**Background**

Network operators link switches and routers in buildings up to 10 km apart over single-mode fibre. They need a hot-pluggable 40 Gb/s optical transceiver of the QSFP+ LR4 type, with two fibre ports in its nose and a card edge at its rear. Technicians swap it from the aisle while the switch runs. We expect to sell 100,000 a year.

**Goals**

- Carry four 10.3 Gb/s lanes each way on 1271, 1291, 1311 and 1331 nm, one fibre per direction, over 10 km.
- Release without tools, by one finger, with under 30 N.
- Stay latched while a fibre plug is fitted.
- Withstand 60 N pushing in and 30 N pulling out by the handle, and 90 N on the latched body.
- Weigh at most 50 g.
- Cost at most US$6 for case, latch and fixings.

**Constraints**

- Cage (SFF-8436, SFF-8661): body 18.35 x 8.5 mm, each ±0.1; nose shoulder to rear tip 52.4 ±0.2 mm.
- The cage's stop tab needs a face 4.2 mm ahead of the rear tip, in a roof recess at least 1.2 mm deep. Its two side flaps bear 29.6 mm ahead of that face. Freeing both takes up to 25 N along the module.
- Nose, with the module latched: at most 20 mm long, 19 mm wide, 3.4 mm above and 1.6 mm below the body.
- Card edge: 16.4 x 1.0 mm, 38 pads at 0.8 mm pitch, ending 2.5 mm past the stop face, underside 2.25 mm above the belly.
- Ports: duplex LC, IEC 61754-20, 6.25 ±0.05 mm apart, fibre contact 9.9 ±0.1 mm behind the plug catch.
- Supply 3.3 V, at most 3.5 W. Case 0 to 70 °C, cooled by the cage's sink on a roof at least 13 mm wide and flat to 0.075 mm.
- Radiated emissions within Class A limits in the host.
- Plastics to UL 94 V-0; handle blue, the 1310 nm colour.

---

### What the cage leaves free

The cage fixes the section, stop, flaps and card edge. My freedom lies inside an 8.5 mm high body and in a nose 20 mm long. I measure y from the front face, z from the lowest point of the nose and x from the middle, in millimetres. The body then runs from z 1.5 to 10, the stop face is at y 67.8 and the flaps bear at y 38.2.

Four loads size the mechanics: 25 N to free the flaps, 30 N pulling out, 60 N pushing in and 90 N on the latch. Heat must leave through the roof, the only face that the sink touches.

### Four colours in an 18 mm body

Four separate laser cans of the usual 5.6 mm diameter would need 22.4 mm side by side, more than the body's width. I buy two hermetic boxes instead, one with four lasers and a multiplexer, the other with four photodiodes and a demultiplexer. Each is 5.8 wide, so at the 6.25 port pitch they sit 0.45 apart, straight behind their ports.

Each box joins its port through a zirconia stub with a fibre in it. A stainless case and a stainless holder are pressed on the stub with 0.3 of bare ceramic between them, which keeps the box insulated from the earthed shell. A focus sleeve slides 0.35 each way on the holder and is laser welded at peak light. The flex tails loop between box and board, so the board's tolerance doesn't load the welds.

### Heat up, not down

The boxes and the two main chips take 0.6 + 0.4 + 0.8 + 0.5 = 2.3 W. With the controller and filters I budget 2.5 W.

The chips lie on top of the board, under a pedestal of the roof. A 2.0 silicone pad, squeezed to 1.6, fills the gap. At 6 W/mK the driver runs about 0.8 x 0.0016 / (6 x 16e-6) = 13 K above the roof. The boxes float between two 1.0 pads squeezed to 0.8. Chips under the board would face the belly, where there is no sink.

### A deep shell and a shallow cover

A seam at mid-height would cut through the ports, whose axis is at z 5.55, and put the two latch shoulders of each flank in different castings. I put it at z 2.7. The shell then holds the roof, ports, shoulders and stop in one piece, and their positions don't depend on a joint. The cover is a floor with a chin in front.

Milled aluminium would suit small numbers, but the US$6 aim at 100,000 a year calls for casting. The flank is 2.0 thick in all, and the latch pocket leaves a wall of 0.75 at the seam. Hot-chamber zinc fills such a wall more readily than cast aluminium, and the mass limit allows its weight. Slides form the ports and flanks; threads and pin holes are cut afterwards. Copper and nickel add 0.015 a face. The castings stand 8.44 high, because four plated faces make up the 8.5.

### Letting go of two flaps with one finger

A pull tab fixed to the latch would be simplest. The finger would then supply the full 25 N, and a fitted plug wouldn't stop it. I choose a bail that swings down across the ports. By 45 degrees its grip's lower edge has come down to about z 7.6 over the plugs' outer sides, below their tops at about 7.8, so a fitted plug should block it before the latch moves.

The bail turns 75 degrees on two pins at y 3.3, z 2.3. Cam pins in its cheeks drive a U-shaped slider. In a plain upright slot they would pull it 3.8, far more than needed. The slot is therefore an arc about the pivot for 45 degrees, then a ramp that gives a stroke of 1.5. While the pins stand in the arc, they also lock the slider.

Near the end of the swing the slider moves 4.0 mm per radian, so 25 N needs 100 N·mm. At the grip's 10 mm lever that is 10 N before friction. Wedges on the slider's arms come out between the shoulders and lift the flaps nearly flush; a 0.2 chamfer on the shoulders takes the rest.

The slider is 304 strip, 0.5 thick. The bail is 301 spring strip, also 0.5, because its cheeks must spring over two dimples that hold it shut. No return springs are needed: shutting the bail drives the slider back. Both come from progressive dies, which want one thickness and bend radii no smaller than it.

### Pulling and pushing on the grip

The 30 N pull bends the bail's bar in its thin direction. Spread over 10 mm of a 16.9 mm span with hinged ends, it gives 89 N·mm. The steel alone would see 89 / 0.071 = 1,250 MPa. The nylon moulded round it is 1.7 thick and takes a quarter to a half, depending on its moisture, which leaves roughly 600 to 950 MPa. That calls for hard spring strip and a test.

The pivot pins are headed from stainless wire. Even if the cheeks carry the whole pull, each shank sees 15 N x 1.05 / 0.138 = 114 MPa.

The push goes from the grip into a lug on the rib between the ports. The lug's root sees about 60 x 1.0 / 1.58 = 38 MPa.

### Holding the board

Two pegs of the shell enter 1.3 holes in the board and take the connector's force. If they share the whole 60 N, each root sees 30 x 0.7 / 0.17 = 124 MPa. The chips' pad presses the board on the cover's rim, so it needs no screws.

### Closing the gaps to radiation

A conductive silicone gasket surrounds both receptacles. Four cords of 0.7 lie in grooves 0.55 deep along the seam, squeezed 21%. Four bought M1.6 x 5 screws close the case. The cover's saddles stand 0.03 proud, so the front pair also clamps the receptacles.

### Order of assembly

1. Press stub, split sleeve and case together on each holder; add the focus sleeve, then align and weld the box.
2. Solder both boxes to the board and push on the port gasket.
3. Join bail and slider with the cam rivets. Drop them in 7.2 ahead of their place, push back, and press in the pivot pins.
4. Lay pads, optics and board in the upturned shell.
5. Fit the cover with its pad and cords, and drive the screws.

### Check against the brief

- **Lanes and 10 km reach:** to be tested.
- **Release under 30 N:** to be tested; 10 N for the cam, plus friction and detent.
- **Latched with a plug fitted:** not yet shown; at 45 degrees, where the slider starts, the grip overlaps the plug by only 7.8 - 7.6 = 0.2, and the plug has play in its port. To be tried with the smallest plugs; a longer arc in the slot would add overlap.
- **60 N push:** open. The grip meets the lug on about 0.7 mm², or 84 MPa, and moist PA6 yields at roughly half that, so the nylon will dent. A taller lug alone would at best halve the pressure, so the lug must be made taller and the bail's steel bar must bear on it, before the test.
- **30 N pull:** to be tested at the bail's bar.
- **90 N on the latch:** met in the shell; flaps about 0.25 thick bear on some 1.7 mm² of the four shoulders, or 53 MPa. One flap alone would make it 106, against about 200 at the zinc's yield.
- **Mass:** 46 g against 50, but the controller and filters aren't in the model yet; to be weighed.
- **Cost:** not costed. Casting, strip parts and headed pins serve it, but quotes must confirm the US$6 before release.
- **Section:** 18.38 x 8.5 plated, inside ±0.1 as drawn; the width leaves 0.07 for casting scatter, to be measured.
- **Shoulder to tip:** met; the shoulder is at y 19.6 on shell and cover, and 72 - 19.6 = 52.4, the middle of the band. At y 19.4 it would be 52.6, the very top, and casting scatter would take some parts over.
- **Stop and flaps:** met; stop 4.2 ahead of the tip, recess 1.64 deep, shoulders 29.6 ahead of the stop.
- **Nose:** met; 19.6 long, 18.5 wide over the pivot heads, 3.2 above and 1.5 below.
- **Card edge:** outline met; 16.4 x 1.0, 2.5 past the stop, underside 3.75 - 1.5 = 2.25 above the belly. The 38 pads at 0.8 are left to the board's artwork.
- **Ports:** drawn 6.25 apart, contact 9.9 behind the catch. Whether ±0.05 and ±0.1 hold must still be worked out from the flange's 0.08 of play and the castings' scatter.
- **Power:** met by budget, 2.5 W.
- **Case temperature:** to be tested at 0 and 70 °C.
- **Roof:** at least 13.7 wide, met; flatness to be tested.
- **Emissions:** to be tested.
- **Plastics and colour:** blue, met; V-0 nylon, whose listing must cover the 0.6 over the steel bar.

Other trade-offs: the bail must be shut by hand before the module goes in, only the optical boxes are sealed, and only about 0.5 of zinc separates each pivot hole from the nearest port. That last point stays open until trial pressings show that the port neither bulges nor cracks; if it does, the hole and the pin's shank must be shorter.

design.py (build123d, millimetres) builds the pieces and their assembly, and ends with product, the parts list, where each made piece names the folder of its shop programs. Its other words: bodies: what moves as one, the first standing still; joins: how the copies of a body hold; joints: a tree, each at 0 in the pose drawn; holds_by: the pair that keeps a setting, or hand, or load; flexible: thin and springy; stops: copies that meet at the end of a range; followers: pushed along until they touch; order: each copy with the way it comes from, and how far; show: about six seconds of the product at work; stands: false if it is held, hung or bolted down; mounted: what a wall, door or bench holds; set: formed after fitting; pushed: stays until it is moved on; bends: pressed aside as the other moves; part_of: the larger machine; yearly: how many are made in a year; spec: the ratings, loads, sizes and flows of such a product; tools: tool points with their payload.

FILE: design.py
"""40G QSFP+ LR4 optical transceiver with a bail latch. x runs across, y from the fibre end to the card edge."""
from build123d import *


# QSFP+ module, SFF-8436
WIDTH, HEIGHT, LENGTH = 18.35, 8.5, 72
HALF = WIDTH / 2
BELLY = 1.5  # underside of the body, over the chin
COPPER_UM, NICKEL_UM = 5, 10  # plating of shell and cover
COAT = (COPPER_UM + NICKEL_UM) / 1000
TOP = BELLY + HEIGHT - 4 * COAT  # the plating on roof, belly and both faces of the seam makes up the height
SHOULDER_Y = LENGTH - 52.4
STOP_Y = LENGTH - 4.2  # meets the cage's stop tab
LATCH_Y = STOP_Y - 29.6  # the cage's flaps bear here
CARD_Y, CARD_Z, CARD_W, CARD_T = STOP_Y + 2.5, BELLY + 2.25, 16.4, 1.0
CARD_TOP = CARD_Z + CARD_T
PLAY = 0.1  # between castings, and round what they hold

# Shell
SEAM, NOSE_TOP, CHIN_Y, EDGE_R, EDGE_BREAK, NOSE_BREAK = 2.7, 11, 9.2, 0.2, 0.15, 0.3
BLOCK_HALF, BLOCK_Z, FLOOR_END = 7.5, 0.6, 8.1  # the block that holds the ports
WALL_END, HOOD_Z, RECESS_Z, EAR_T = 64, 7.65, 8.3, 0.8
KEY_X, KEY_FROM, KEY_TO = 6.85, 51.2, 69.3
HOOD_SLOT_X, HOOD_SLOT_Y, HOOD_SLOT = 5.4, 69.2, (3, 1.5)
CHANNEL_TOP, CHANNEL_X, POCKET_X = 8.6, 8.5, 7.9
FIT_SHIFT = 7.2  # the latch goes in this far forward, and is then pushed back
NOTCH_H, NOTCH_END = 2.5, LATCH_Y + 2.3
FRONT_HALF, WAIST_HALF, REAR_HALF, POST_L = 7.15, 5.4, 7.8, 3.6  # room inside
LEDGE, LEDGE_Z, PEDESTAL_L, DRAFT, CORE_DRAFT, CORE_R = 0.55, CARD_TOP + 2 * PLAY, 6, 1, 2, 0.4
LUG_W, LUG_Y, LUG_TOP, LUG_FLAT = 1.3, 5.4, 12.3, 0.6  # behind the grip

# LC duplex receptacle, IEC 61754-20
PORT_PITCH, AXIS_Z, BAY, BAY_DRAFT = 6.25, 5.55, 4.8, 0.25
PORTS, PORT_FLOOR = (-PORT_PITCH / 2, PORT_PITCH / 2), AXIS_Z - 4.69 / 2
LIP_TOP, LIP_GAP, SCOOP_R = 8.7, 3.55, 2
CATCH_FRONT, CATCH_Y, CATCH_Z, CATCH_GAP = 2.8, 3.7, 10, 2.7
RELIEF_W, RELIEF_L, RELIEF_H = 5.85, 2, 1.15
BAY_END, CONTACT_Y = CATCH_Y + 8.7, CATCH_Y + 9.9
MOUTH_Y, CASE_D, MOUTH_D, MOUTH_L, MOUTH_CHAMFER = CONTACT_Y - 4.05, 2.9, 1.4, 0.5, 0.2

# Optics, along y from the receptacle's mouth
CASE_L, CASE_BORE, BARREL_D, SOCKET_L, LEAD_IN = 7.2, 1.75, 3.5, 2.2, 0.1
FLANGE_D, FLANGE_AT, FLANGE_T = 4.7, 4.65, 0.8
FERRULE_D, STUB_NOSE, STUB_D, STUB_L, STUB_SLANT, SLEEVE_D, SLEEVE_L = 1.25, 1.6, 2.5, 4.8, 8, 1.62, 5
SOCKET_D, BARE = STUB_D - 0.02, 0.3  # case and holder are pressed on the stub, with bare ceramic between them
HOLDER_Y, HOLDER_L = MOUTH_Y + CASE_L + BARE, 1.6
FOCUS_D, FOCUS_BORE, FOCUS_L, FOCUS_TRAVEL = 4.5, BARREL_D + 0.05, 1.4, 0.35  # travel each way
WINDOW_Y, WINDOW_D, WINDOW_L = HOLDER_Y + HOLDER_L + FOCUS_TRAVEL, 5, 0.4
BOX_W, BOX_L, BOX_H, SHELF_L = 5.8, 12, 5.2, 1.2
FLEX_T, FLEX_R, FLEX_SPAN, FLEX_LAP = 0.1, 1.2, 4, 2
FLEX_LOOP = [(0.5, 0), (2, 1.5), (3.3, CARD_TOP - AXIS_Z)]  # y, z from the shelf's edge
BOX_Y = WINDOW_Y + WINDOW_L + BOX_L / 2

# Seat of the receptacles, and gaskets
FLANGE_Y, SEAT_END, SEAT_HALF, SEAT_Z = MOUTH_Y + FLANGE_AT, 16.4, 5.65, 2.4
NIP = 0.03  # the cover's saddles stand this proud, so that the front screws clamp the receptacles
GASKET_Y, GASKET_T, GASKET_W, GASKET_H, GASKET_SEAT = 13.4, 0.7, 11.2, 4.3, 4
CORD_D, GROOVE_W, GROOVE_DEPTH = 0.7, 0.85, 0.55

# Board, chips and thermal pads
BOARD_Y, BOARD_GAP, CHIP_Y, CHIP, CHIP_H = BOX_Y + BOX_L / 2 + SHELF_L + FLEX_SPAN, 0.25, 44.9, 4, 0.85
PEG_X, PEG_Y, PEG_HOLE, PEG_TIP, PEG_TAPER = 6.1, 53.9, 1.3, 0.4, 0.05
PEG_D = PEG_HOLE - PLAY  # two pegs of the shell, once plated, slip into drilled holes
LANE_HALF, LANE_GAP = 6.9, 0.2  # the cover stands clear of the lanes
BOX_PAD, CHIP_PAD, SQUEEZE = (11.6, 10, 1), (10.6, 4.4, 2), 0.2
PAD_FLOOR, CEILING = (AXIS_Z + side * (BOX_H / 2 + BOX_PAD[2] * (1 - SQUEEZE)) for side in (-1, 1))  # the boxes float between two pads
PEDESTAL_Z = CARD_TOP + CHIP_H + CHIP_PAD[2] * (1 - SQUEEZE)  # its pad also holds the board down on the cover's rim

# Cover and its screws
TONGUE_HALF, TONGUE_END, TONGUE_T = 7, 69.3, 0.65
HEEL_ROOM, PAD_ROOM = 1, 0.6
SCREW_X, FRONT_SCREW_Y, FRONT_SCREW_Z, POST_Y, RIM_T = 7.05, 14.4, 1, 50, 0.7
SCREWS = [(x, y, z) for y, z in ((FRONT_SCREW_Y, FRONT_SCREW_Z), (POST_Y, BELLY + PLAY)) for x in (-SCREW_X, SCREW_X)]
SCREW_D, SCREW_L, SCREW_PITCH, HEAD_D, HEAD_RIM = 1.6, 5, 0.35, 3, 0.3  # ISO 7046 M1.6 x 5
TAP_DRILL, TAP_DEPTH, DRILL_DEPTH = SCREW_D - SCREW_PITCH, 4.5, 5.2
CORD_X = [half - PLAY + GROOVE_W / 2 for half in (FRONT_HALF, REAR_HALF)]  # a cord before and a cord behind each rear screw
CORD_Y, CORD_L = (SEAT_END, POST_Y + 2), (31.5, 11)

# Pins
PIVOT, CAM = (3.3, 2.3), (7.4, 3.1)
PIVOT_HEAD, PIVOT_D, PIVOT_SHANK, PIVOT_L, PIVOT_HOLE, PIVOT_DEPTH = 2.4, 1.5, 1.12, 1.7, 1.1, 1.8
CAM_HEAD, CAM_D, CAM_SHANK, CAM_HOLE, CAM_SLOT, HEAD_T, PIN_PLAY = 1.9, 1.4, 1.1, 1.15, 1.6, 0.45, 0.1
IDLE, SWING, STROKE = 45, 75, 1.5  # the bail's idle and whole swing, and the slider's stroke
LOST, OVERRUN = 0.08, 0.3  # the ramp makes up for the pin's play, and runs on past it

# Slider
SLIDER_T, SLIDER_R, SLIDER_Z, PLATE_X, ARM_X = 0.5, 0.5, 0, 8.1, 9.1  # x of the outer faces
PLATE_FRONT, PLATE_END, PLATE_TOP, HEEL_R = 1.5, 8.9, 10.1, 1.5
ARM_Z, ARM_H, TIP_H = (SEAM + CHANNEL_TOP) / 2, 5.7, 2.3
JOG_Y, RAMP_Y, DIP_Y, ARM_END, TIP_END = 9.65, 34.5, 38.3, LATCH_Y - 0.3, NOTCH_END - 0.25
DIP, WEDGE, WEDGE_L, TIP_IN = 0.75, 0.9, 1.05, 0.3  # the dip rides on the pocket's floor, so the wedge lifts the cage's flap to the flank
ARM_SET = 1  # degrees that each arm is bent further in than it sits
KEEPER_Y, KEEPER_Z, KEEPER_X = 37.1, SEAM - GROOVE_DEPTH + PLAY, 8.66  # a tab of each arm runs behind a lip of the cover
CROSSBAR_END = FLOOR_END - PLAY  # lets the cover's end of the port floor pass
DIMPLE, DIMPLE_D, DIMPLE_H = (5.35, 9.1), 0.6, 0.25

# Bail and grip
BAIL_T, CHEEK_X, CHEEK_Z, CHEEK_FRONT, CHEEK_END = 0.5, 8.7, 0.1, 1.8, 8.9
BAIL_R = 4 * BAIL_T  # as spring strip asks, so the necks lean in just under the grip
NECK_END, FINGER_FROM, FINGER_TO, FINGER_ROOT, FINGER_TOP = 4.35, 5.85, 7.25, 7.4, 10.1
GRIP_HALF, GRIP_FRONT, GRIP_END, GRIP_R = 9.15, 1.1, 4.8, 0.3
GRIP_Z, GRIP_T = 11.45, 1.7
BAR_TOP = GRIP_Z + (GRIP_T + BAIL_T) / 2

FRONT = Plane((0, 0, 0), x_dir=(-1, 0, 0), z_dir=(0, 1, 0))  # the front face, looking in
UP = (Align.CENTER, Align.CENTER, Align.MIN)

# Outlines; a third number rounds the corner
ROOF_POCKETS = [  # x, y: halves of the pockets before and behind the pedestal
    [(6.3, SEAT_END + 0.35), (6.3, CHIP_Y - PEDESTAL_L / 2)],
    [(4.6, CHIP_Y + PEDESTAL_L / 2), (4.6, PEG_Y + 1.5), (5.9, PEG_Y + 3), (5.9, WALL_END - 1.2)]]
ARM_TOP, ARM_FOOT, TIP_TOP, TIP_FOOT = ARM_Z + ARM_H / 2, ARM_Z - ARM_H / 2, ARM_Z + TIP_H / 2, ARM_Z - TIP_H / 2
SLIDER_OUTLINE = [  # y, z: side plate, arm and tip, from the front of the crossbar round to its back
    (PLATE_FRONT, 8.2, 0.5), (3.8, PLATE_TOP, 0.8), (8.4, PLATE_TOP, 0.6), (8.4, ARM_TOP, 0.5), (ARM_END, ARM_TOP, 0.2), (ARM_END, TIP_TOP, 0.2),
    (TIP_END, TIP_TOP, 0.2), (TIP_END, TIP_FOOT, 0.2), (ARM_END, TIP_FOOT, 0.2), (ARM_END, KEEPER_Z, 0.25),
    (KEEPER_Y, KEEPER_Z, 0.25), (KEEPER_Y, ARM_FOOT, 0.25), (PLATE_END, ARM_FOOT, HEEL_R)]
CROSSBAR_BACK = [(SEAT_HALF + 0.3, CROSSBAR_END, 0.3), (SEAT_HALF + 0.3, PLATE_END, 0.3)]  # x, y
ARM_PATH = [  # x, y: the middle of the strip, with its jog, ramp and wedge
    (x - SLIDER_T / 2, y) for x, y in [
        (PLATE_X, PLATE_FRONT), (PLATE_X, JOG_Y), (ARM_X, JOG_Y + ARM_X - PLATE_X), (ARM_X, RAMP_Y),
        (ARM_X - DIP, DIP_Y), (ARM_X - DIP + WEDGE, DIP_Y + WEDGE_L), (ARM_X - DIP + WEDGE - TIP_IN, TIP_END)]]
CHEEK_OUTLINE = [  # y, z: from the front of the neck round to its back
    (CHEEK_FRONT, CHEEK_Z, 1.3), (FINGER_TO, CHEEK_Z, 0.5), (CHEEK_END, 1.7, 1), (CHEEK_END, 5.3, 1), (FINGER_TO, 6.9, 1),
    (FINGER_TO, FINGER_TOP, 0.65), (FINGER_FROM, FINGER_TOP, 0.65), (FINGER_FROM, FINGER_ROOT, 0.7), (NECK_END, FINGER_ROOT, 0.7)]
BAR_FRONT = [(6, CHEEK_FRONT, 1), (2.6, 3.05, 4)]  # x, y: the bar follows the grip's scallop
BAR_BACK = [(6, NECK_END, 1), (5, 4.75, 1)]
GRIP_OUTLINE = [  # x, y: one half, from the front scallop to the rear one
    (0, 3.2, 13), (6.4, GRIP_FRONT, 2), (GRIP_HALF, GRIP_FRONT, 0.5), (GRIP_HALF, GRIP_END, 0.5), (7, GRIP_END, 0.7), (5.4, 7.25, 1.6), (0, 4.65, 6.5)]


def outline(corners):
    """A flat shape with rounded corners."""
    with BuildSketch() as shape:
        with BuildLine():
            FilletPolyline(*[c[:2] for c in corners], radius=[c[2] if len(c) > 2 else 0 for c in corners], close=True)
        make_face()
    face = shape.face()
    return face if face.normal_at().Z > 0 else -face


def mirrored(half):
    """Corners of one half, and then of the other."""
    return half + [(-x, *rest) for x, *rest in reversed(half) if x]


def block(x0, x1, y0, y1, z0, z1):
    return Solid.make_box(x1 - x0, y1 - y0, z1 - z0, Plane((x0, y0, z0)))


def room(inset, front, rear, waist_end=POST_Y + POST_L / 2, tail=()):
    """Corners of the room inside the shell, with a waist between the screw posts."""
    start, end = POST_Y - POST_L / 2 - inset, waist_end + inset
    return mirrored([(x - inset, y, 0.6) for x, y in [
        (FRONT_HALF, front), (FRONT_HALF, start), (WAIST_HALF, start), (WAIST_HALF, end), (REAR_HALF, end), (REAR_HALF, rear), *tail]])


def board_corners(inset=0):
    """The board fills the room, and widens to the card behind it."""
    card = CARD_W / 2 + BOARD_GAP
    return room(BOARD_GAP + inset, BOARD_Y + inset, WALL_END, tail=[(card, WALL_END + 0.9), (card, CARD_Y - inset)])


def oblong(x0, x1, y0, y1, radius=0):
    return [(x0, y0, radius), (x1, y0, radius), (x1, y1, radius), (x0, y1, radius)]


def cored(corners, plane, depth, angle, radius=0):
    """A hollow or boss with draft, narrowing away from its plane."""
    with BuildPart() as core:
        with BuildSketch(plane):
            add(outline(corners))
        extrude(amount=depth)
        draft(core.faces() - core.faces().filter_by(plane), plane, angle)
        if radius:
            fillet(core.edges().group_by(Axis.Z)[-1], radius)
    return core.part


def bay_core():
    """The hollow of one LC port: bay, slot for the plug's latch, channel for its ears, and reliefs at the mouth."""
    floor, roof = AXIS_Z - BAY / 2, AXIS_Z + BAY / 2
    with BuildPart() as core:
        add(cored(mirrored([(BAY / 2, floor, 0.3), (BAY / 2, roof, 0.3), (LIP_GAP / 2, roof), (LIP_GAP / 2, CATCH_Z)]), FRONT, BAY_END, BAY_DRAFT))
        add(cored(mirrored([(BAY / 2, LIP_TOP), (BAY / 2, NOSE_TOP + 1)]), FRONT, FLOOR_END, BAY_DRAFT))
        add(cored(mirrored([(RELIEF_W / 2, floor), (RELIEF_W / 2, floor + RELIEF_H)]), FRONT, RELIEF_L, BAY_DRAFT))
    return core.part


def seat_groove(side, mouth):
    """y, z: the groove across both ports, above or below the axis. It squeezes the gasket only as it shuts; the flange has a deeper slot."""
    seat, slot, back = AXIS_Z + side * GASKET_SEAT / 2, AXIS_Z + side * (FLANGE_D / 2 + PLAY), FLANGE_Y + FLANGE_T
    return [(GASKET_Y - 0.2, mouth), (GASKET_Y - 0.13, seat), (FLANGE_Y - 0.12, seat), (FLANGE_Y - 0.07, slot),
            (back + 0.01, slot), (back + 0.05, mouth + side * 0.3), (back + 0.2, mouth)]


def saddles(rise):
    """Troughs for the receptacles' noses and barrels. They are a little wide, and set off the axis so that their crowns bear."""
    with BuildPart() as troughs:
        for d, start, end in ((CASE_D, BAY_END, FLANGE_Y), (BARREL_D, FLANGE_Y + FLANGE_T / 2, SEAT_END + 1)):
            with BuildSketch(Plane.XZ.offset(-start)):
                with Locations(*[(x, AXIS_Z + rise) for x in PORTS]):
                    Circle((d + PLAY) / 2)
            extrude(amount=start - end)
    return troughs.part


def shell_casting():
    with BuildPart() as shell:
        # Body, raised nose and the hood over the card
        with BuildSketch(Plane.YZ):
            add(outline([(CHIN_Y, SEAM), (WALL_END, SEAM), (WALL_END, HOOD_Z, 0.8), (LENGTH, HOOD_Z), (LENGTH, TOP, EDGE_R),
                         (SHOULDER_Y, TOP), (SHOULDER_Y, NOSE_TOP), (CHIN_Y + NOSE_BREAK, NOSE_TOP), (CHIN_Y, NOSE_TOP - NOSE_BREAK)]))
        extrude(amount=HALF, both=True)
        flanks = [e for e in shell.edges() if abs(e.center().X) > HALF - 0.01]
        chamfer([e for e in flanks if e.center().Z > TOP - 0.01 and e.length > 5 or e.center().Y < CHIN_Y + NOSE_BREAK], EDGE_BREAK)
        # Stop face, ears, keyway and the two slots in the hood
        with BuildSketch(Plane.YZ):
            Polygon((STOP_Y, RECESS_Z), (LENGTH - EDGE_BREAK, RECESS_Z), (LENGTH, RECESS_Z - EDGE_BREAK), (LENGTH, TOP), (STOP_Y, TOP))
        extrude(amount=HALF - EAR_T, both=True, mode=Mode.SUBTRACT)
        with BuildSketch(Plane.XY.offset(RECESS_Z)):
            add(outline([(KEY_X, KEY_FROM, 0.3), (HALF, KEY_FROM), (HALF, KEY_TO + EDGE_R), (HALF - EDGE_R, KEY_TO), (KEY_X, KEY_TO)]))
        extrude(amount=TOP, mode=Mode.SUBTRACT)
        with BuildSketch(Plane.XY.offset(HOOD_Z)):
            with Locations((-HOOD_SLOT_X, HOOD_SLOT_Y), (HOOD_SLOT_X, HOOD_SLOT_Y)):
                SlotOverall(*HOOD_SLOT)
        extrude(amount=RECESS_Z - HOOD_Z, mode=Mode.SUBTRACT)
        # Port block, scooped to clear the grip
        with BuildPart() as ports:
            with BuildSketch(Plane.XZ):
                add(outline(mirrored([(BLOCK_HALF, BLOCK_Z, 0.5), (BLOCK_HALF, NOSE_TOP - 0.4), (BLOCK_HALF - 0.4, NOSE_TOP)])))
            extrude(amount=-CHIN_Y - NOSE_BREAK)
            with BuildSketch(Plane.XY):
                add(outline(mirrored([(BLOCK_HALF, 0, 0.4), (BLOCK_HALF, SHOULDER_Y)])))
            extrude(amount=NOSE_TOP, mode=Mode.INTERSECT)
            with BuildSketch(Plane.YZ):
                add(outline([(0, LIP_TOP), (CATCH_FRONT, LIP_TOP, SCOOP_R), (CATCH_FRONT, NOSE_TOP), (0, NOSE_TOP)]))
                add(outline(oblong(FLOOR_END, SHOULDER_Y, 0, SEAM)))
            extrude(amount=HALF, both=True, mode=Mode.SUBTRACT)
        with Locations(*[(x, 0) for x in PORTS]):
            add(bay_core(), mode=Mode.SUBTRACT)
            for x0, x1 in ((-BAY / 2, -CATCH_GAP / 2), (CATCH_GAP / 2, BAY / 2)):
                add(block(x0, x1, CATCH_FRONT, CATCH_Y, CATCH_Z, NOSE_TOP))
        # Lug that stops the shut bail, and takes the push on its grip
        with BuildSketch(Plane.YZ):
            add(outline([(LUG_Y, NOSE_TOP), (FLOOR_END, NOSE_TOP), (LUG_Y + LUG_FLAT, LUG_TOP, 0.5), (LUG_Y, LUG_TOP)]))
        extrude(amount=LUG_W / 2, both=True)
        # Channels for the slider's arms, latch pockets, and a notch between the latch shoulders
        for side in (-1, 1):
            with BuildSketch(Plane.XY.offset(SEAM)):
                add(outline([(side * x, y) for x, y in [
                    (BLOCK_HALF, CHIN_Y), (BLOCK_HALF, JOG_Y + 0.5), (CHANNEL_X, JOG_Y + 1.6), (CHANNEL_X, RAMP_Y - FIT_SHIFT),
                    (POCKET_X, DIP_Y - FIT_SHIFT - 1), (POCKET_X, LATCH_Y), (HALF - EDGE_R, LATCH_Y), (HALF, LATCH_Y + EDGE_R), (HALF, CHIN_Y)]]))
            extrude(amount=CHANNEL_TOP - SEAM, mode=Mode.SUBTRACT)
            add(block(*sorted((side * POCKET_X, side * HALF)), LATCH_Y, NOTCH_END, ARM_Z - NOTCH_H / 2, ARM_Z + NOTCH_H / 2), mode=Mode.SUBTRACT)
        # Room for board and optics, with a ledge over the board and a pedestal over the chips
        add(cored(room(0, SEAT_END, CARD_Y), Plane.XY.offset(SEAM), LEDGE_Z - SEAM, CORE_DRAFT), mode=Mode.SUBTRACT)
        ledge = room(LEDGE, SEAT_END + 0.15, WALL_END - RIM_T, waist_end=PEG_Y + PEG_D / 2)
        add(cored(ledge, Plane.XY.offset(LEDGE_Z), PEDESTAL_Z - LEDGE_Z, CORE_DRAFT), mode=Mode.SUBTRACT)
        for half in ROOF_POCKETS:
            corners = mirrored([(x, y, 0.6) for x, y in half])
            add(cored(corners, Plane.XY.offset(PEDESTAL_Z), CEILING - PEDESTAL_Z, CORE_DRAFT, CORE_R), mode=Mode.SUBTRACT)
        # Pegs that locate the board and take the connector's push and pull
        with Locations((-PEG_X, PEG_Y), (PEG_X, PEG_Y)):
            add(turned([(0, LEDGE_Z), (PEG_D / 2, LEDGE_Z), ((PEG_D - PEG_TAPER) / 2, CARD_Z), (PEG_TIP, CARD_Z - PEG_TIP), (0, CARD_Z - PEG_TIP)]))
        # Lands over the board's bare edges, which keep its tracks off the rear wall
        for side in (-1, 1):
            add(block(*sorted((side * LANE_HALF, side * REAR_HALF)), WALL_END - RIM_T, WALL_END, CARD_TOP + PLAY, LEDGE_Z))
        # Seat of the receptacles: room for the cover's saddle block, groove and upper saddles
        with BuildPart(mode=Mode.SUBTRACT):
            with BuildSketch(Plane.YZ):
                add(outline([(FLOOR_END, SEAM), (FLOOR_END, PORT_FLOOR + PLAY), (BAY_END, PORT_FLOOR + PLAY), (BAY_END, AXIS_Z),
                             *seat_groove(1, AXIS_Z), (SEAT_END + 1, AXIS_Z), (SEAT_END + 1, SEAM)]))
            extrude(amount=HALF, both=True)
            add(cored(oblong(-SEAT_HALF, SEAT_HALF, 0, SHOULDER_Y), Plane.XY.offset(SEAM), HEIGHT, DRAFT), mode=Mode.INTERSECT)
        add(saddles(-PLAY / 2), mode=Mode.SUBTRACT)
    return shell.part


def drilled(d, depth):
    """A blind hole along z, with the drill's point."""
    with BuildPart() as hole:
        with BuildSketch(Plane.XZ):
            Polygon((0, 0), (d / 2, 0), (d / 2, depth), (0, depth + 0.3 * d))
        revolve(axis=Axis.Z)
    return hole.part

def make_shell():
    with BuildPart() as shell:
        add(shell_casting())
        with Locations(*[(x, y, SEAM) for x, y, _ in SCREWS]):
            Cylinder(SCREW_D / 2, TAP_DEPTH, align=UP, mode=Mode.SUBTRACT)
            add(drilled(TAP_DRILL, DRILL_DEPTH), mode=Mode.SUBTRACT)
        with Locations(*[Location((side * BLOCK_HALF, *PIVOT), (0, -side * 90, 0)) for side in (-1, 1)]):
            add(drilled(PIVOT_HOLE, PIVOT_DEPTH), mode=Mode.SUBTRACT)
    return shell.part


def cover_rim():
    """It enters the shell, stiffens the cover beside the optics, and carries the board."""
    seam, height = Plane.XY.offset(SEAM), LEDGE_Z - PLAY - SEAM
    with BuildPart() as rim:
        add(cored(room(PLAY, SEAT_END, WALL_END), seam, height, DRAFT))
        add(cored(room(PLAY + RIM_T, CHIN_Y, WALL_END - RIM_T), seam, height, -DRAFT), mode=Mode.SUBTRACT)
        add(block(-HALF, HALF, 0, SEAT_END + 0.8, SEAM, TOP), mode=Mode.SUBTRACT)
        add(block(-HALF, HALF, BOARD_Y - BOARD_GAP, LENGTH, CARD_Z, TOP), mode=Mode.SUBTRACT)
        for half, start, end in ((FRONT_HALF, CHIP_Y - PEDESTAL_L / 2, POST_Y), (LANE_HALF, POST_Y, LENGTH)):
            add(block(-half, half, start, end, CARD_Z - LANE_GAP, TOP), mode=Mode.SUBTRACT)
    return rim.part


def saddle_block():
    """The back of the ports' floor, and the lower saddles."""
    top, front, half = AXIS_Z - PLAY, BAY_END + PLAY, SEAT_HALF - PLAY
    with BuildPart() as seat:
        with BuildSketch(Plane.YZ):
            add(outline([(FLOOR_END, SEAT_Z), (FLOOR_END, PORT_FLOOR), (front, PORT_FLOOR), (front + 0.05, top), *seat_groove(-1, top),
                         (SEAT_END, top), (SEAT_END, SEAT_Z)]))
        extrude(amount=HALF, both=True)
        add(cored(oblong(-half, half, FLOOR_END + PLAY, SEAT_END), Plane.XY.offset(SEAT_Z), top - SEAT_Z, DRAFT), mode=Mode.INTERSECT)
        add(saddles(PLAY / 2 + NIP), mode=Mode.SUBTRACT)
    return seat.part


def make_cover():
    down = Plane((0, 0, SEAM), x_dir=(-1, 0, 0), z_dir=(0, 0, -1))
    with BuildPart() as cover:
        add(cored(mirrored([(HALF, CHIN_Y, NOSE_BREAK), (HALF, LENGTH)]), down, SEAM, DRAFT))
        with BuildSketch(Plane.YZ):
            add(outline([(0, 0), (SHOULDER_Y - 0.05, 0, 0.5), (SHOULDER_Y, BELLY), (WALL_END, BELLY, 0.6), (WALL_END, SEAM), (0, SEAM)]))
        extrude(amount=HALF, both=True, mode=Mode.INTERSECT)
        chamfer([e for e in cover.edges().filter_by(Axis.Y) if e.center().Z < SEAM - 0.01], EDGE_BREAK)
        with BuildSketch(Plane.XY.offset(BELLY)):  # tongue that guards the card
            add(outline(mirrored([(TONGUE_HALF, WALL_END - 1), (TONGUE_HALF, TONGUE_END, 0.6)])))
        extrude(amount=TONGUE_T)
        add(cover_rim())
        add(saddle_block())
        # Pocket for the lower pad, grooves for the cords, and slots for the slider's keepers and heels
        half, length = (BOX_PAD[0] + PAD_ROOM) / 2, BOX_PAD[1] / 2 + PAD_ROOM
        add(cored(oblong(-half, half, BOX_Y - length, BOX_Y + length, 0.5), down, SEAM - PAD_FLOOR, CORE_DRAFT), mode=Mode.SUBTRACT)
        slots = [(x - GROOVE_W / 2, x + GROOVE_W / 2, y - PLAY, y + run + PLAY) for x, y, run in zip(CORD_X, CORD_Y, CORD_L)]
        for x0, x1, y0, y1 in [*slots, (CORD_X[0], KEEPER_X, KEEPER_Y - STROKE - 2 * PLAY, LATCH_Y)]:
            for side in (-1, 1):
                add(cored(oblong(side * x0, side * x1, y0, y1, 0.2), down, GROOVE_DEPTH, CORE_DRAFT), mode=Mode.SUBTRACT)
        with BuildSketch(Plane.YZ.offset(BLOCK_HALF), Plane.YZ.offset(-BLOCK_HALF - HEEL_ROOM)):
            Polygon((CHIN_Y, SEAM - HEEL_ROOM), (CHIN_Y + HEEL_ROOM, SEAM), (CHIN_Y, SEAM))
        extrude(amount=HEEL_ROOM, mode=Mode.SUBTRACT)
        # Cored countersinks
        head, shank, seat = HEAD_D / 2 + PLAY, SCREW_D / 2 + PLAY, HEAD_RIM - PLAY
        with Locations(*SCREWS):
            add(turned([(0, -2), (head + 0.1, -2), (head, seat), (shank, seat + head - shank), (shank - 0.04, 2), (0, 2)]), mode=Mode.SUBTRACT)
    return cover.part


def slider_slots():
    """The pivot slot guides and stops the slider. The cam slot is an arc about the pivot, then a ramp."""
    shut, midway, knee, opened = (Vector(PIVOT) + (Vector(CAM) - PIVOT).rotate(Axis.Z, a) for a in (-1, IDLE / 2, IDLE, SWING))
    ramp = opened + (STROKE + LOST, 0) - knee
    with BuildSketch() as slots:
        SlotArc(Edge.make_line(PIVOT, Vector(PIVOT) + (STROKE - PIN_PLAY / 2, 0)), PIVOT_D + PIN_PLAY)
        SlotArc(Edge.make_three_point_arc(shut, midway, knee), CAM_SLOT)
        SlotArc(Edge.make_line(knee, knee + ramp + ramp.normalized() * OVERRUN), CAM_SLOT)
    return slots.sketch


def make_slider():
    inner, bend_top, slots = PLATE_X - SLIDER_T, SLIDER_Z + SLIDER_T + SLIDER_R, slider_slots()
    with BuildPart() as slider:
        with BuildSketch(Plane.XY.offset(bend_top)):
            with BuildLine():
                FilletPolyline(*ARM_PATH, radius=SLIDER_R + SLIDER_T / 2)
            trace(line_width=SLIDER_T)
        extrude(amount=PLATE_TOP, dir=(0, 0, 1))
        with BuildSketch(Plane.YZ):
            add(outline([(PLATE_FRONT, 0), *SLIDER_OUTLINE, (PLATE_END, 0)]))
            add(slots, mode=Mode.SUBTRACT)
        extrude(amount=WIDTH, mode=Mode.INTERSECT)
        with BuildSketch(Plane.XZ.offset(-PLATE_FRONT)):  # crossbar under the ports
            add(outline([(0, SLIDER_Z), (PLATE_X, SLIDER_Z, SLIDER_R + SLIDER_T), (PLATE_X, bend_top + 0.1), (inner, bend_top + 0.1),
                         (inner, SLIDER_Z + SLIDER_T, SLIDER_R), (0, SLIDER_Z + SLIDER_T)]))
        extrude(amount=PLATE_FRONT - PLATE_END)
        with BuildSketch(Plane.XY.offset(SLIDER_Z)):
            add(outline(mirrored([*CROSSBAR_BACK, (inner - SLIDER_R, PLATE_END), (inner - SLIDER_R, CHIN_Y)])))
        extrude(amount=SLIDER_T, mode=Mode.SUBTRACT)
        for x, mode in ((PLATE_X, Mode.ADD), (inner, Mode.SUBTRACT)):  # detent dimple
            with Locations(Location((x, *DIMPLE), (0, 90, 0))):
                Cone(DIMPLE_D / 2 + DIMPLE_H, DIMPLE_D / 2, DIMPLE_H, align=UP, mode=mode)
        mirror(about=Plane.YZ)
    return slider.part


def make_bail():
    inner, bend_foot = CHEEK_X - BAIL_T, BAR_TOP - BAIL_T - BAIL_R
    with BuildPart() as bail:
        with BuildSketch(Plane.XZ):
            add(outline([(0, BAR_TOP), (CHEEK_X, BAR_TOP, BAIL_R + BAIL_T), (CHEEK_X, bend_foot - 0.1), (inner, bend_foot - 0.1),
                         (inner, BAR_TOP - BAIL_T, BAIL_R), (0, BAR_TOP - BAIL_T)]))
        extrude(amount=-CHEEK_END)
        with BuildSketch():
            add(outline(mirrored([*BAR_FRONT[::-1], (HALF, CHEEK_FRONT), (HALF, NECK_END), *BAR_BACK])))
        extrude(amount=BAR_TOP, mode=Mode.INTERSECT)
        with BuildSketch(Plane.YZ.offset(inner)):
            add(outline([(CHEEK_FRONT, bend_foot), *CHEEK_OUTLINE, (NECK_END, bend_foot)]))
            with Locations(PIVOT):
                Circle((PIVOT_D + PIN_PLAY) / 2, mode=Mode.SUBTRACT)
            with Locations(CAM):
                Circle(CAM_HOLE / 2, mode=Mode.SUBTRACT)
        extrude(amount=BAIL_T)
        mirror(about=Plane.YZ)
    return bail.part


def make_grip():
    with BuildPart() as grip:
        with BuildSketch(Plane.XY.offset(GRIP_Z)):
            add(outline(mirrored(GRIP_OUTLINE)))
        extrude(amount=GRIP_T)
        fillet(grip.edges().group_by(Axis.Z)[0] + grip.edges().group_by(Axis.Z)[-1], GRIP_R)
        add(make_bail(), mode=Mode.SUBTRACT)
    return grip.part


def turned(profile):
    """A round piece about z, from its corners (r, z)."""
    with BuildPart() as piece:
        with BuildSketch(Plane.XZ):
            add(outline(profile))
        revolve(axis=Axis.Z)
    return piece.part


# Profiles of the pins, with z = 0 at the shoulder
PIVOT_GRIP = CHEEK_X + PIN_PLAY - BLOCK_HALF
PIVOT_PROFILE = [(0, -PIVOT_L), (PIVOT_SHANK / 2, -PIVOT_L, 0.2), (PIVOT_SHANK / 2, 0), (PIVOT_D / 2, 0), (PIVOT_D / 2, PIVOT_GRIP),
                 (PIVOT_HEAD / 2, PIVOT_GRIP), (PIVOT_HEAD / 2, PIVOT_GRIP + HEAD_T, 0.2), (0, PIVOT_GRIP + HEAD_T)]
CAM_L = CHEEK_X - BAIL_T - BLOCK_HALF - PIN_PLAY / 2
CAM_PROFILE = [(0, -CAM_L), (CAM_D / 2, -CAM_L, 0.1), (CAM_D / 2, 0), (CAM_SHANK / 2, 0)]


def make_pivot_pin():
    """Its shank is knurled into the shell; bail and slider run on its shoulder."""
    return turned(PIVOT_PROFILE)


def make_cam_pin():
    """A shoulder rivet, as set on the bail's cheek."""
    return turned([*CAM_PROFILE, (CAM_SHANK / 2, BAIL_T), (CAM_HEAD / 2, BAIL_T), (CAM_HEAD / 2, BAIL_T + HEAD_T, 0.2), (0, BAIL_T + HEAD_T)])


def make_sleeve_case():
    """The nose of an LC receptacle, along z from its mouth."""
    with BuildPart() as case:
        Cylinder(CASE_D / 2, CASE_L, align=UP)
        with Locations((0, 0, FLANGE_AT)):
            Cylinder(BARREL_D / 2, CASE_L - FLANGE_AT, align=UP)
            Cylinder(FLANGE_D / 2, FLANGE_T, align=UP)
        chamfer(case.edges().filter_by(GeomType.CIRCLE).group_by(Edge.radius)[-1], LEAD_IN)
        Cylinder(MOUTH_D / 2, CASE_L, align=UP, mode=Mode.SUBTRACT)
        chamfer(case.edges().group_by(Axis.Z)[0], MOUTH_CHAMFER)
        with Locations(Location((0, 0, CASE_L), (180, 0, 0))):
            add(drilled(CASE_BORE, CASE_L - MOUTH_L), mode=Mode.SUBTRACT)
            add(drilled(SOCKET_D, SOCKET_L), mode=Mode.SUBTRACT)
        chamfer(case.edges().group_by(Axis.Z)[-1].sort_by(Edge.radius)[0], LEAD_IN)
    return case.part


def ring(d, bore, length):
    with BuildPart() as piece:
        Cylinder(d / 2, length, align=UP)
        Hole(bore / 2)
        chamfer(piece.edges().group_by(Axis.Z)[0].sort_by(Edge.radius)[0], LEAD_IN)
    return piece.part


def make_stub_holder():
    return ring(BARREL_D, SOCKET_D, HOLDER_L)


def make_focus_sleeve():
    """It slides along the holder to focus the light, and across the box's window to centre it; then both ends are welded."""
    return ring(FOCUS_D, FOCUS_BORE, FOCUS_L)


def make_fibre_stub():
    """Its shank insulates the box from the receptacle and the shell; the slanted end sends no light back down the fibre."""
    with BuildPart() as stub:
        Cylinder(FERRULE_D / 2, STUB_L, align=UP)
        chamfer(stub.edges().group_by(Axis.Z)[0], 0.2)
        with Locations((0, 0, STUB_NOSE)):
            Cylinder(STUB_D / 2, STUB_L, align=UP)
        split(bisect_by=Plane.XY.rotated((STUB_SLANT, 0, 0)).move(Location((0, 0, STUB_L))), keep=Keep.BOTTOM)
    return stub.part


def make_split_sleeve():
    """As fitted, sprung open on the stub."""
    with BuildPart() as sleeve:
        with BuildSketch():
            Circle(SLEEVE_D / 2)
            Circle(FERRULE_D / 2, mode=Mode.SUBTRACT)
            Rectangle(0.2, SLEEVE_D, align=(Align.CENTER, Align.MIN), mode=Mode.SUBTRACT)
        extrude(amount=SLEEVE_L)
    return sleeve.part


def make_optical_box():
    """Laser or receiver box as sold: window ring, sealed box, ceramic shelf, and two looped flex tails. The origin is in the window."""
    back, shelf = WINDOW_L + BOX_L, WINDOW_L + BOX_L + SHELF_L
    path = [(back, 0), *[(shelf + y, z) for y, z in FLEX_LOOP], (shelf + FLEX_SPAN + FLEX_LAP, FLEX_LOOP[-1][1])]
    with BuildPart() as box:
        with BuildSketch(Plane.XY.offset(-BOX_H / 2)):
            with Locations((0, WINDOW_L + BOX_L / 2)):
                RectangleRounded(BOX_W, BOX_L, 0.3)
        extrude(amount=BOX_H)
        with BuildSketch(Plane.XZ):
            Circle(WINDOW_D / 2)
            Circle(STUB_D / 2, mode=Mode.SUBTRACT)
        extrude(amount=-WINDOW_L)
        add(block(-BOX_W / 2, BOX_W / 2, back - 1, shelf, -CARD_T, 0))
        for rise in (FLEX_T / 2, -CARD_T - FLEX_T / 2):  # lanes on top of the board; supply and the four monitors under it
            with BuildSketch(Plane.YZ):
                with BuildLine():
                    FilletPolyline(*[(y, z + rise) for y, z in path], radius=FLEX_R)
                trace(line_width=FLEX_T)
            extrude(amount=BOX_W / 2, both=True)
    return box.part


def make_gasket():
    """Conductive silicone round both receptacles, as moulded."""
    with BuildPart() as gasket:
        with BuildSketch():
            RectangleRounded(GASKET_W, GASKET_H, 0.3)
            with GridLocations(PORT_PITCH, 0, 2, 1):
                Circle((CASE_D - PLAY) / 2, mode=Mode.SUBTRACT)
        extrude(amount=GASKET_T)
    return gasket.part


def make_cord(length):
    """Conductive silicone cord that shuts the seam between shell and cover, as cut."""
    with BuildPart() as cord:
        Cylinder(CORD_D / 2, length, align=UP)
    return cord.part


def make_board():
    """Its ground is kept apart from the case, as SFF-8436 asks."""
    with BuildPart() as board:
        with BuildSketch():
            add(outline(board_corners()))
            with Locations((-PEG_X, PEG_Y), (PEG_X, PEG_Y)):
                Circle(PEG_HOLE / 2, mode=Mode.SUBTRACT)
        extrude(amount=CARD_T)
    return board.part


def make_chip():
    with BuildPart() as chip:
        Box(CHIP, CHIP, CHIP_H, align=UP)
    return chip.part


def make_pad(width, length, thickness):
    """A thermal pad, as cut."""
    with BuildPart() as pad:
        with BuildSketch():
            RectangleRounded(width, length, 0.5)
        extrude(amount=thickness)
    return pad.part


def make_screw():
    with BuildPart() as screw:
        add(turned([(0, 0), (HEAD_D / 2, 0), (HEAD_D / 2, HEAD_RIM), (SCREW_D / 2, HEAD_RIM + (HEAD_D - SCREW_D) / 2),
                    (SCREW_D / 2, SCREW_L), (0, SCREW_L)]))
        for angle in (0, 90):
            Box(1.6, 0.35, 0.6, rotation=(0, 0, angle), align=UP, mode=Mode.SUBTRACT)
    return screw.part


if __name__ == "__main__":
    pivot_pin, cam_pin, screw, box, chip = make_pivot_pin(), make_cam_pin(), make_screw(), make_optical_box(), make_chip()
    case, holder, stub, sleeve, focus = make_sleeve_case(), make_stub_holder(), make_fibre_stub(), make_split_sleeve(), make_focus_sleeve()
    ALONG_Y, CORD_Z = (-90, 0, 0), SEAM - GROOVE_DEPTH + CORD_D / 2
    assembly = Compound(children=[
        Location() * make_shell(),  # Shell-1
        Location() * make_cover(),  # Cover-1
        Location() * make_slider(),  # Latch slider-1
        Location() * make_bail(),  # Bail-1
        Location() * make_grip(),  # Grip-1
        *[Location((side * BLOCK_HALF, *PIVOT), (0, side * 90, 0)) * pivot_pin for side in (-1, 1)],  # Pivot pin
        *[Location((side * (CHEEK_X - BAIL_T), *CAM), (0, side * 90, 0)) * cam_pin for side in (-1, 1)],  # Cam pin
        *[Location((x, MOUTH_Y, AXIS_Z), ALONG_Y) * case for x in PORTS],  # Sleeve case
        *[Location((x, HOLDER_Y, AXIS_Z), ALONG_Y) * holder for x in PORTS],  # Stub holder
        *[Location((x, WINDOW_Y, AXIS_Z), (90, 0, 0)) * focus for x in PORTS],  # Focus sleeve
        *[Location((x, CONTACT_Y, AXIS_Z), ALONG_Y) * stub for x in PORTS],  # Ferrule stub
        *[Location((x, MOUTH_Y + MOUTH_L + 0.1, AXIS_Z), ALONG_Y) * sleeve for x in PORTS],  # Split sleeve
        Location((PORTS[0], WINDOW_Y, AXIS_Z)) * box,  # Laser box-1
        Location((PORTS[1], WINDOW_Y, AXIS_Z)) * box,  # Receiver box-1
        Location((0, GASKET_Y, AXIS_Z), ALONG_Y) * make_gasket(),  # EMI gasket-1
        *[Location((side * CORD_X[0], CORD_Y[0], CORD_Z), ALONG_Y) * make_cord(CORD_L[0]) for side in (-1, 1)],  # Front seam gasket
        *[Location((side * CORD_X[1], CORD_Y[1], CORD_Z), ALONG_Y) * make_cord(CORD_L[1]) for side in (-1, 1)],  # Rear seam gasket
        Location((0, 0, CARD_Z)) * make_board(),  # Board-1
        Location((PORTS[0], CHIP_Y, CARD_TOP)) * chip,  # Driver chip-1
        Location((PORTS[1], CHIP_Y, CARD_TOP)) * chip,  # Amplifier chip-1
        *[Location((0, BOX_Y, z)) * make_pad(*BOX_PAD) for z in (CEILING - BOX_PAD[2], PAD_FLOOR)],  # Optics thermal pad
        Location((0, CHIP_Y, PEDESTAL_Z - CHIP_PAD[2])) * make_pad(*CHIP_PAD),  # Chip thermal pad-1
        *[Location(place) * screw for place in SCREWS],  # Screw
    ])

def receptacle_steps(n, box):
    """One optical subassembly, built on its stub holder."""
    return [{"put": [f"Stub holder-{n}"]},
            *[{"put": [f"{name}-{n}"], "from": [0, -1, 0], "travel": 10} for name in ("Ferrule stub", "Split sleeve", "Sleeve case")],
            *[{"put": [name], "from": [0, 1, 0], "travel": 5} for name in (f"Focus sleeve-{n}", box)]]


product = {
    "name": "40G QSFP+ LR4 optical transceiver",
    "yearly": 100000,
    "pieces": {
        "Shell": {"folder": "shell", "material": "zinc", "finish": "nickel"},
        "Cover": {"folder": "cover", "material": "zinc", "finish": "nickel"},
        "Latch slider": {"folder": "latch_slider", "material": "stainless steel 304", "finish": "stainless steel"},
        "Bail": {"folder": "bail", "material": "stainless spring steel 301", "finish": "stainless steel", "flexible": True},
        "Grip": {"folder": "grip", "material": "PA6 V0", "finish": "#2c3c9e plastic"},
        "Pivot pin": {"folder": "pivot_pin", "material": "stainless steel 304", "finish": "stainless steel"},
        "Cam pin": {"folder": "cam_pin", "material": "stainless steel 304", "finish": "stainless steel", "set": True},
        "Sleeve case": {"folder": "sleeve_case", "material": "stainless steel 303", "finish": "stainless steel"},
        "Stub holder": {"folder": "stub_holder", "material": "stainless steel 304", "finish": "stainless steel"},
        "Focus sleeve": {"folder": "focus_sleeve", "material": "stainless steel 304", "finish": "stainless steel"},
        # The gaskets are of silver-filled silicone
        "EMI gasket": {"folder": "emi_gasket", "material": "silicone", "finish": "dark grey rubber"},
        "Front seam gasket": {"folder": "front_seam_gasket", "material": "silicone", "finish": "dark grey rubber"},
        "Rear seam gasket": {"folder": "rear_seam_gasket", "material": "silicone", "finish": "dark grey rubber"},
        "Board": {"folder": "board", "material": "FR4", "finish": "green"},
        # The pads are of ceramic-filled silicone, 6 W/mK
        "Optics thermal pad": {"folder": "optics_pad", "material": "silicone", "finish": "#9db4d0 rubber"},
        "Chip thermal pad": {"folder": "chip_pad", "material": "silicone", "finish": "#9db4d0 rubber"},
        "Ferrule stub": {"bought": "stepped zirconia ferrule stub 1.25 / 2.5 x 4.8 with single-mode fibre, PC front, rear polished at 8 degrees and AR coated",
                         "material": "ceramic", "finish": "white plastic", "grams": 0.1},
        "Split sleeve": {"bought": "zirconia split sleeve for LC 1.25", "material": "ceramic", "finish": "white plastic", "grams": 0.03},
        "Laser box": {"bought": "hermetic TOSA, 4 x 10G CWDM DFB lasers with 4 monitor diodes, multiplexer, isolator, 50 ohm flex and DC flex, 3.3 V 0.6 W",
                      "material": "steel", "finish": "gold", "grams": 1.6},
        "Receiver box": {"bought": "hermetic ROSA, 4 x 10G CWDM photodiodes with demultiplexer, TIA, 4 RSSI outputs, 100 ohm flex and DC flex, 3.3 V 0.4 W",
                         "material": "steel", "finish": "gold", "grams": 1.6},
        "Driver chip": {"bought": "quad 10G laser driver chip with back termination, a power loop a lane and fault shut-off, QFN-32 4 x 4, 3.3 V 0.8 W",
                        "finish": "black plastic", "grams": 0.04},
        "Amplifier chip": {"bought": "quad 10G limiting amplifier chip QFN-32 4 x 4, 3.3 V 0.5 W", "finish": "black plastic", "grams": 0.04},
        "Screw": {"bought": "ISO 7046 countersunk screw M1.6 x 5 with locking patch",
                  "material": "stainless steel", "finish": "stainless steel", "grams": 0.08,
                  "threads": [{"male": True, "d": SCREW_D, "pitch": SCREW_PITCH, "from": [0, 0, 1], "to": [0, 0, SCREW_L]}]},
    },
    "bodies": {"module": ["Shell-1"], "bail": ["Bail-1", "Grip-1", "Cam pin-1", "Cam pin-2"], "slider": ["Latch slider-1"]},
    "joins": [
        ["Grip-1", "Bail-1", "overmould"],
        *[join for n, box in ((1, "Laser box-1"), (2, "Receiver box-1")) for join in (
            [f"Cam pin-{n}", "Bail-1", "stake"],
            [f"Pivot pin-{n}", "Shell-1", "press"],
            [f"Ferrule stub-{n}", f"Stub holder-{n}", "press"],
            [f"Split sleeve-{n}", f"Ferrule stub-{n}", "press"],  # it grips by its own spring
            [f"Sleeve case-{n}", f"Ferrule stub-{n}", "press"],  # to a gauge, which sets the contact face
            [f"Stub holder-{n}", f"Focus sleeve-{n}", "weld"],  # laser spots, once the light is at its peak
            [f"Focus sleeve-{n}", box, "weld"],
            [box, "Board-1", "solder"])],
        ["Optics thermal pad-1", "Shell-1", "glue"],  # the pads stick by their tacky face
        ["Optics thermal pad-2", "Cover-1", "glue"],
        ["Chip thermal pad-1", "Shell-1", "glue"],
        ["Driver chip-1", "Board-1", "solder"],
        ["Amplifier chip-1", "Board-1", "solder"],
    ],
    "joints": [
        {"name": "bail", "type": "hinge", "on": "module", "moves": "bail", "at": [0, *PIVOT], "axis": [1, 0, 0], "range": [0, SWING],
         "holds_by": ["Bail-1", "Latch slider-1"]},
        {"name": "slider", "type": "slide", "on": "module", "moves": "slider", "at": [0, *PIVOT], "axis": [0, -1, 0], "range": [0, STROKE]},
    ],
    "followers": [{"joint": "slider", "between": ["Latch slider-1", "Cam pin-1"], "pushed": True}],
    "bends": [["Bail-1", "Latch slider-1"]],  # at the dimples the cheeks and the slider's plates spring 0.15 apart
    "stops": [{"joint": "bail", "at": 0, "between": ["Grip-1", "Shell-1"]},
              {"joint": "slider", "at": STROKE, "between": ["Latch slider-1", "Pivot pin-1"]}],  # this also ends the bail's swing
    "order": [
        {"group": "transmitter", "steps": receptacle_steps(1, "Laser box-1")},
        {"group": "receiver", "steps": receptacle_steps(2, "Receiver box-1")},
        {"group": "engine", "steps": [
            {"put": ["Board-1"]},
            {"put": ["Driver chip-1", "Amplifier chip-1"], "from": [0, 0, 1], "travel": 5},
            {"put": ["@transmitter"], "from": [0, -1, 0], "travel": 8},
            {"put": ["@receiver"], "from": [0, -1, 0], "travel": 8},
            {"put": ["EMI gasket-1"], "from": [0, -1, 0], "travel": 8}]},
        {"group": "handle", "steps": [
            {"put": ["Bail-1"]},
            {"put": ["Grip-1"], "from": [0, 0, 1], "travel": 5}]},
        {"group": "latch", "steps": [
            {"put": ["Latch slider-1"]},
            {"put": ["@handle"], "path": [[0, 0, -1.2], [0, -10, 0]]},
            {"put": ["Cam pin-1"], "from": [1, 0, 0], "travel": 4},
            {"put": ["Cam pin-2"], "from": [-1, 0, 0], "travel": 4}]},
        {"group": "base", "steps": [
            {"put": ["Cover-1"]},
            {"put": ["Optics thermal pad-2", *[f"{end} seam gasket-{n}" for end in ("Front", "Rear") for n in (1, 2)]], "from": [0, 0, 1], "travel": 5}]},
        {"put": ["Shell-1"]},
        {"put": ["@latch"], "path": [[0, -FIT_SHIFT, 0], [0, 0, -15]]},
        {"put": ["Pivot pin-1"], "from": [-1, 0, 0], "travel": 6},
        {"put": ["Pivot pin-2"], "from": [1, 0, 0], "travel": 6},
        {"put": ["Optics thermal pad-1", "Chip thermal pad-1"], "from": [0, 0, -1], "travel": 12},
        {"put": ["@engine"], "from": [0, 0, -1], "travel": 12},
        {"put": ["@base"], "from": [0, 0, -1], "travel": 8},
        {"put": [f"Screw-{n}" for n in (1, 2, 3, 4)], "from": [0, 0, -1], "travel": 8},
    ],
    "show": [{"move": {"bail": IDLE}, "seconds": 1.5}, {"move": {"bail": SWING}, "seconds": 1.5}, {"move": {"bail": 0}, "seconds": 3}],
    "stands": False,
    "mounted": ["Shell-1"],
    "part_of": "network switch",
    "spec": {
        "size": [72, 18.4, 13], "grams": 46, "volts": 3.3, "watts": 2.5,
        "mates": [["Shell-1", "QSFP module"], ["Shell-1", "LC adapter"]],
        "swap": {"pull": [0, -1, 0], "grip": "Grip-1", "release": "bail", "tools": False},
        "work": [{"drive": "bail", "by": "finger", "out": "slider", "travel": STROKE, "newtons": 25}],  # to lift both flaps of the cage
        "loads": [{"on": "Grip-1", "newtons": 30, "way": [0, -1, 0]}, {"on": "Grip-1", "newtons": 60, "way": [0, 1, 0]}],  # out and in
    },
}
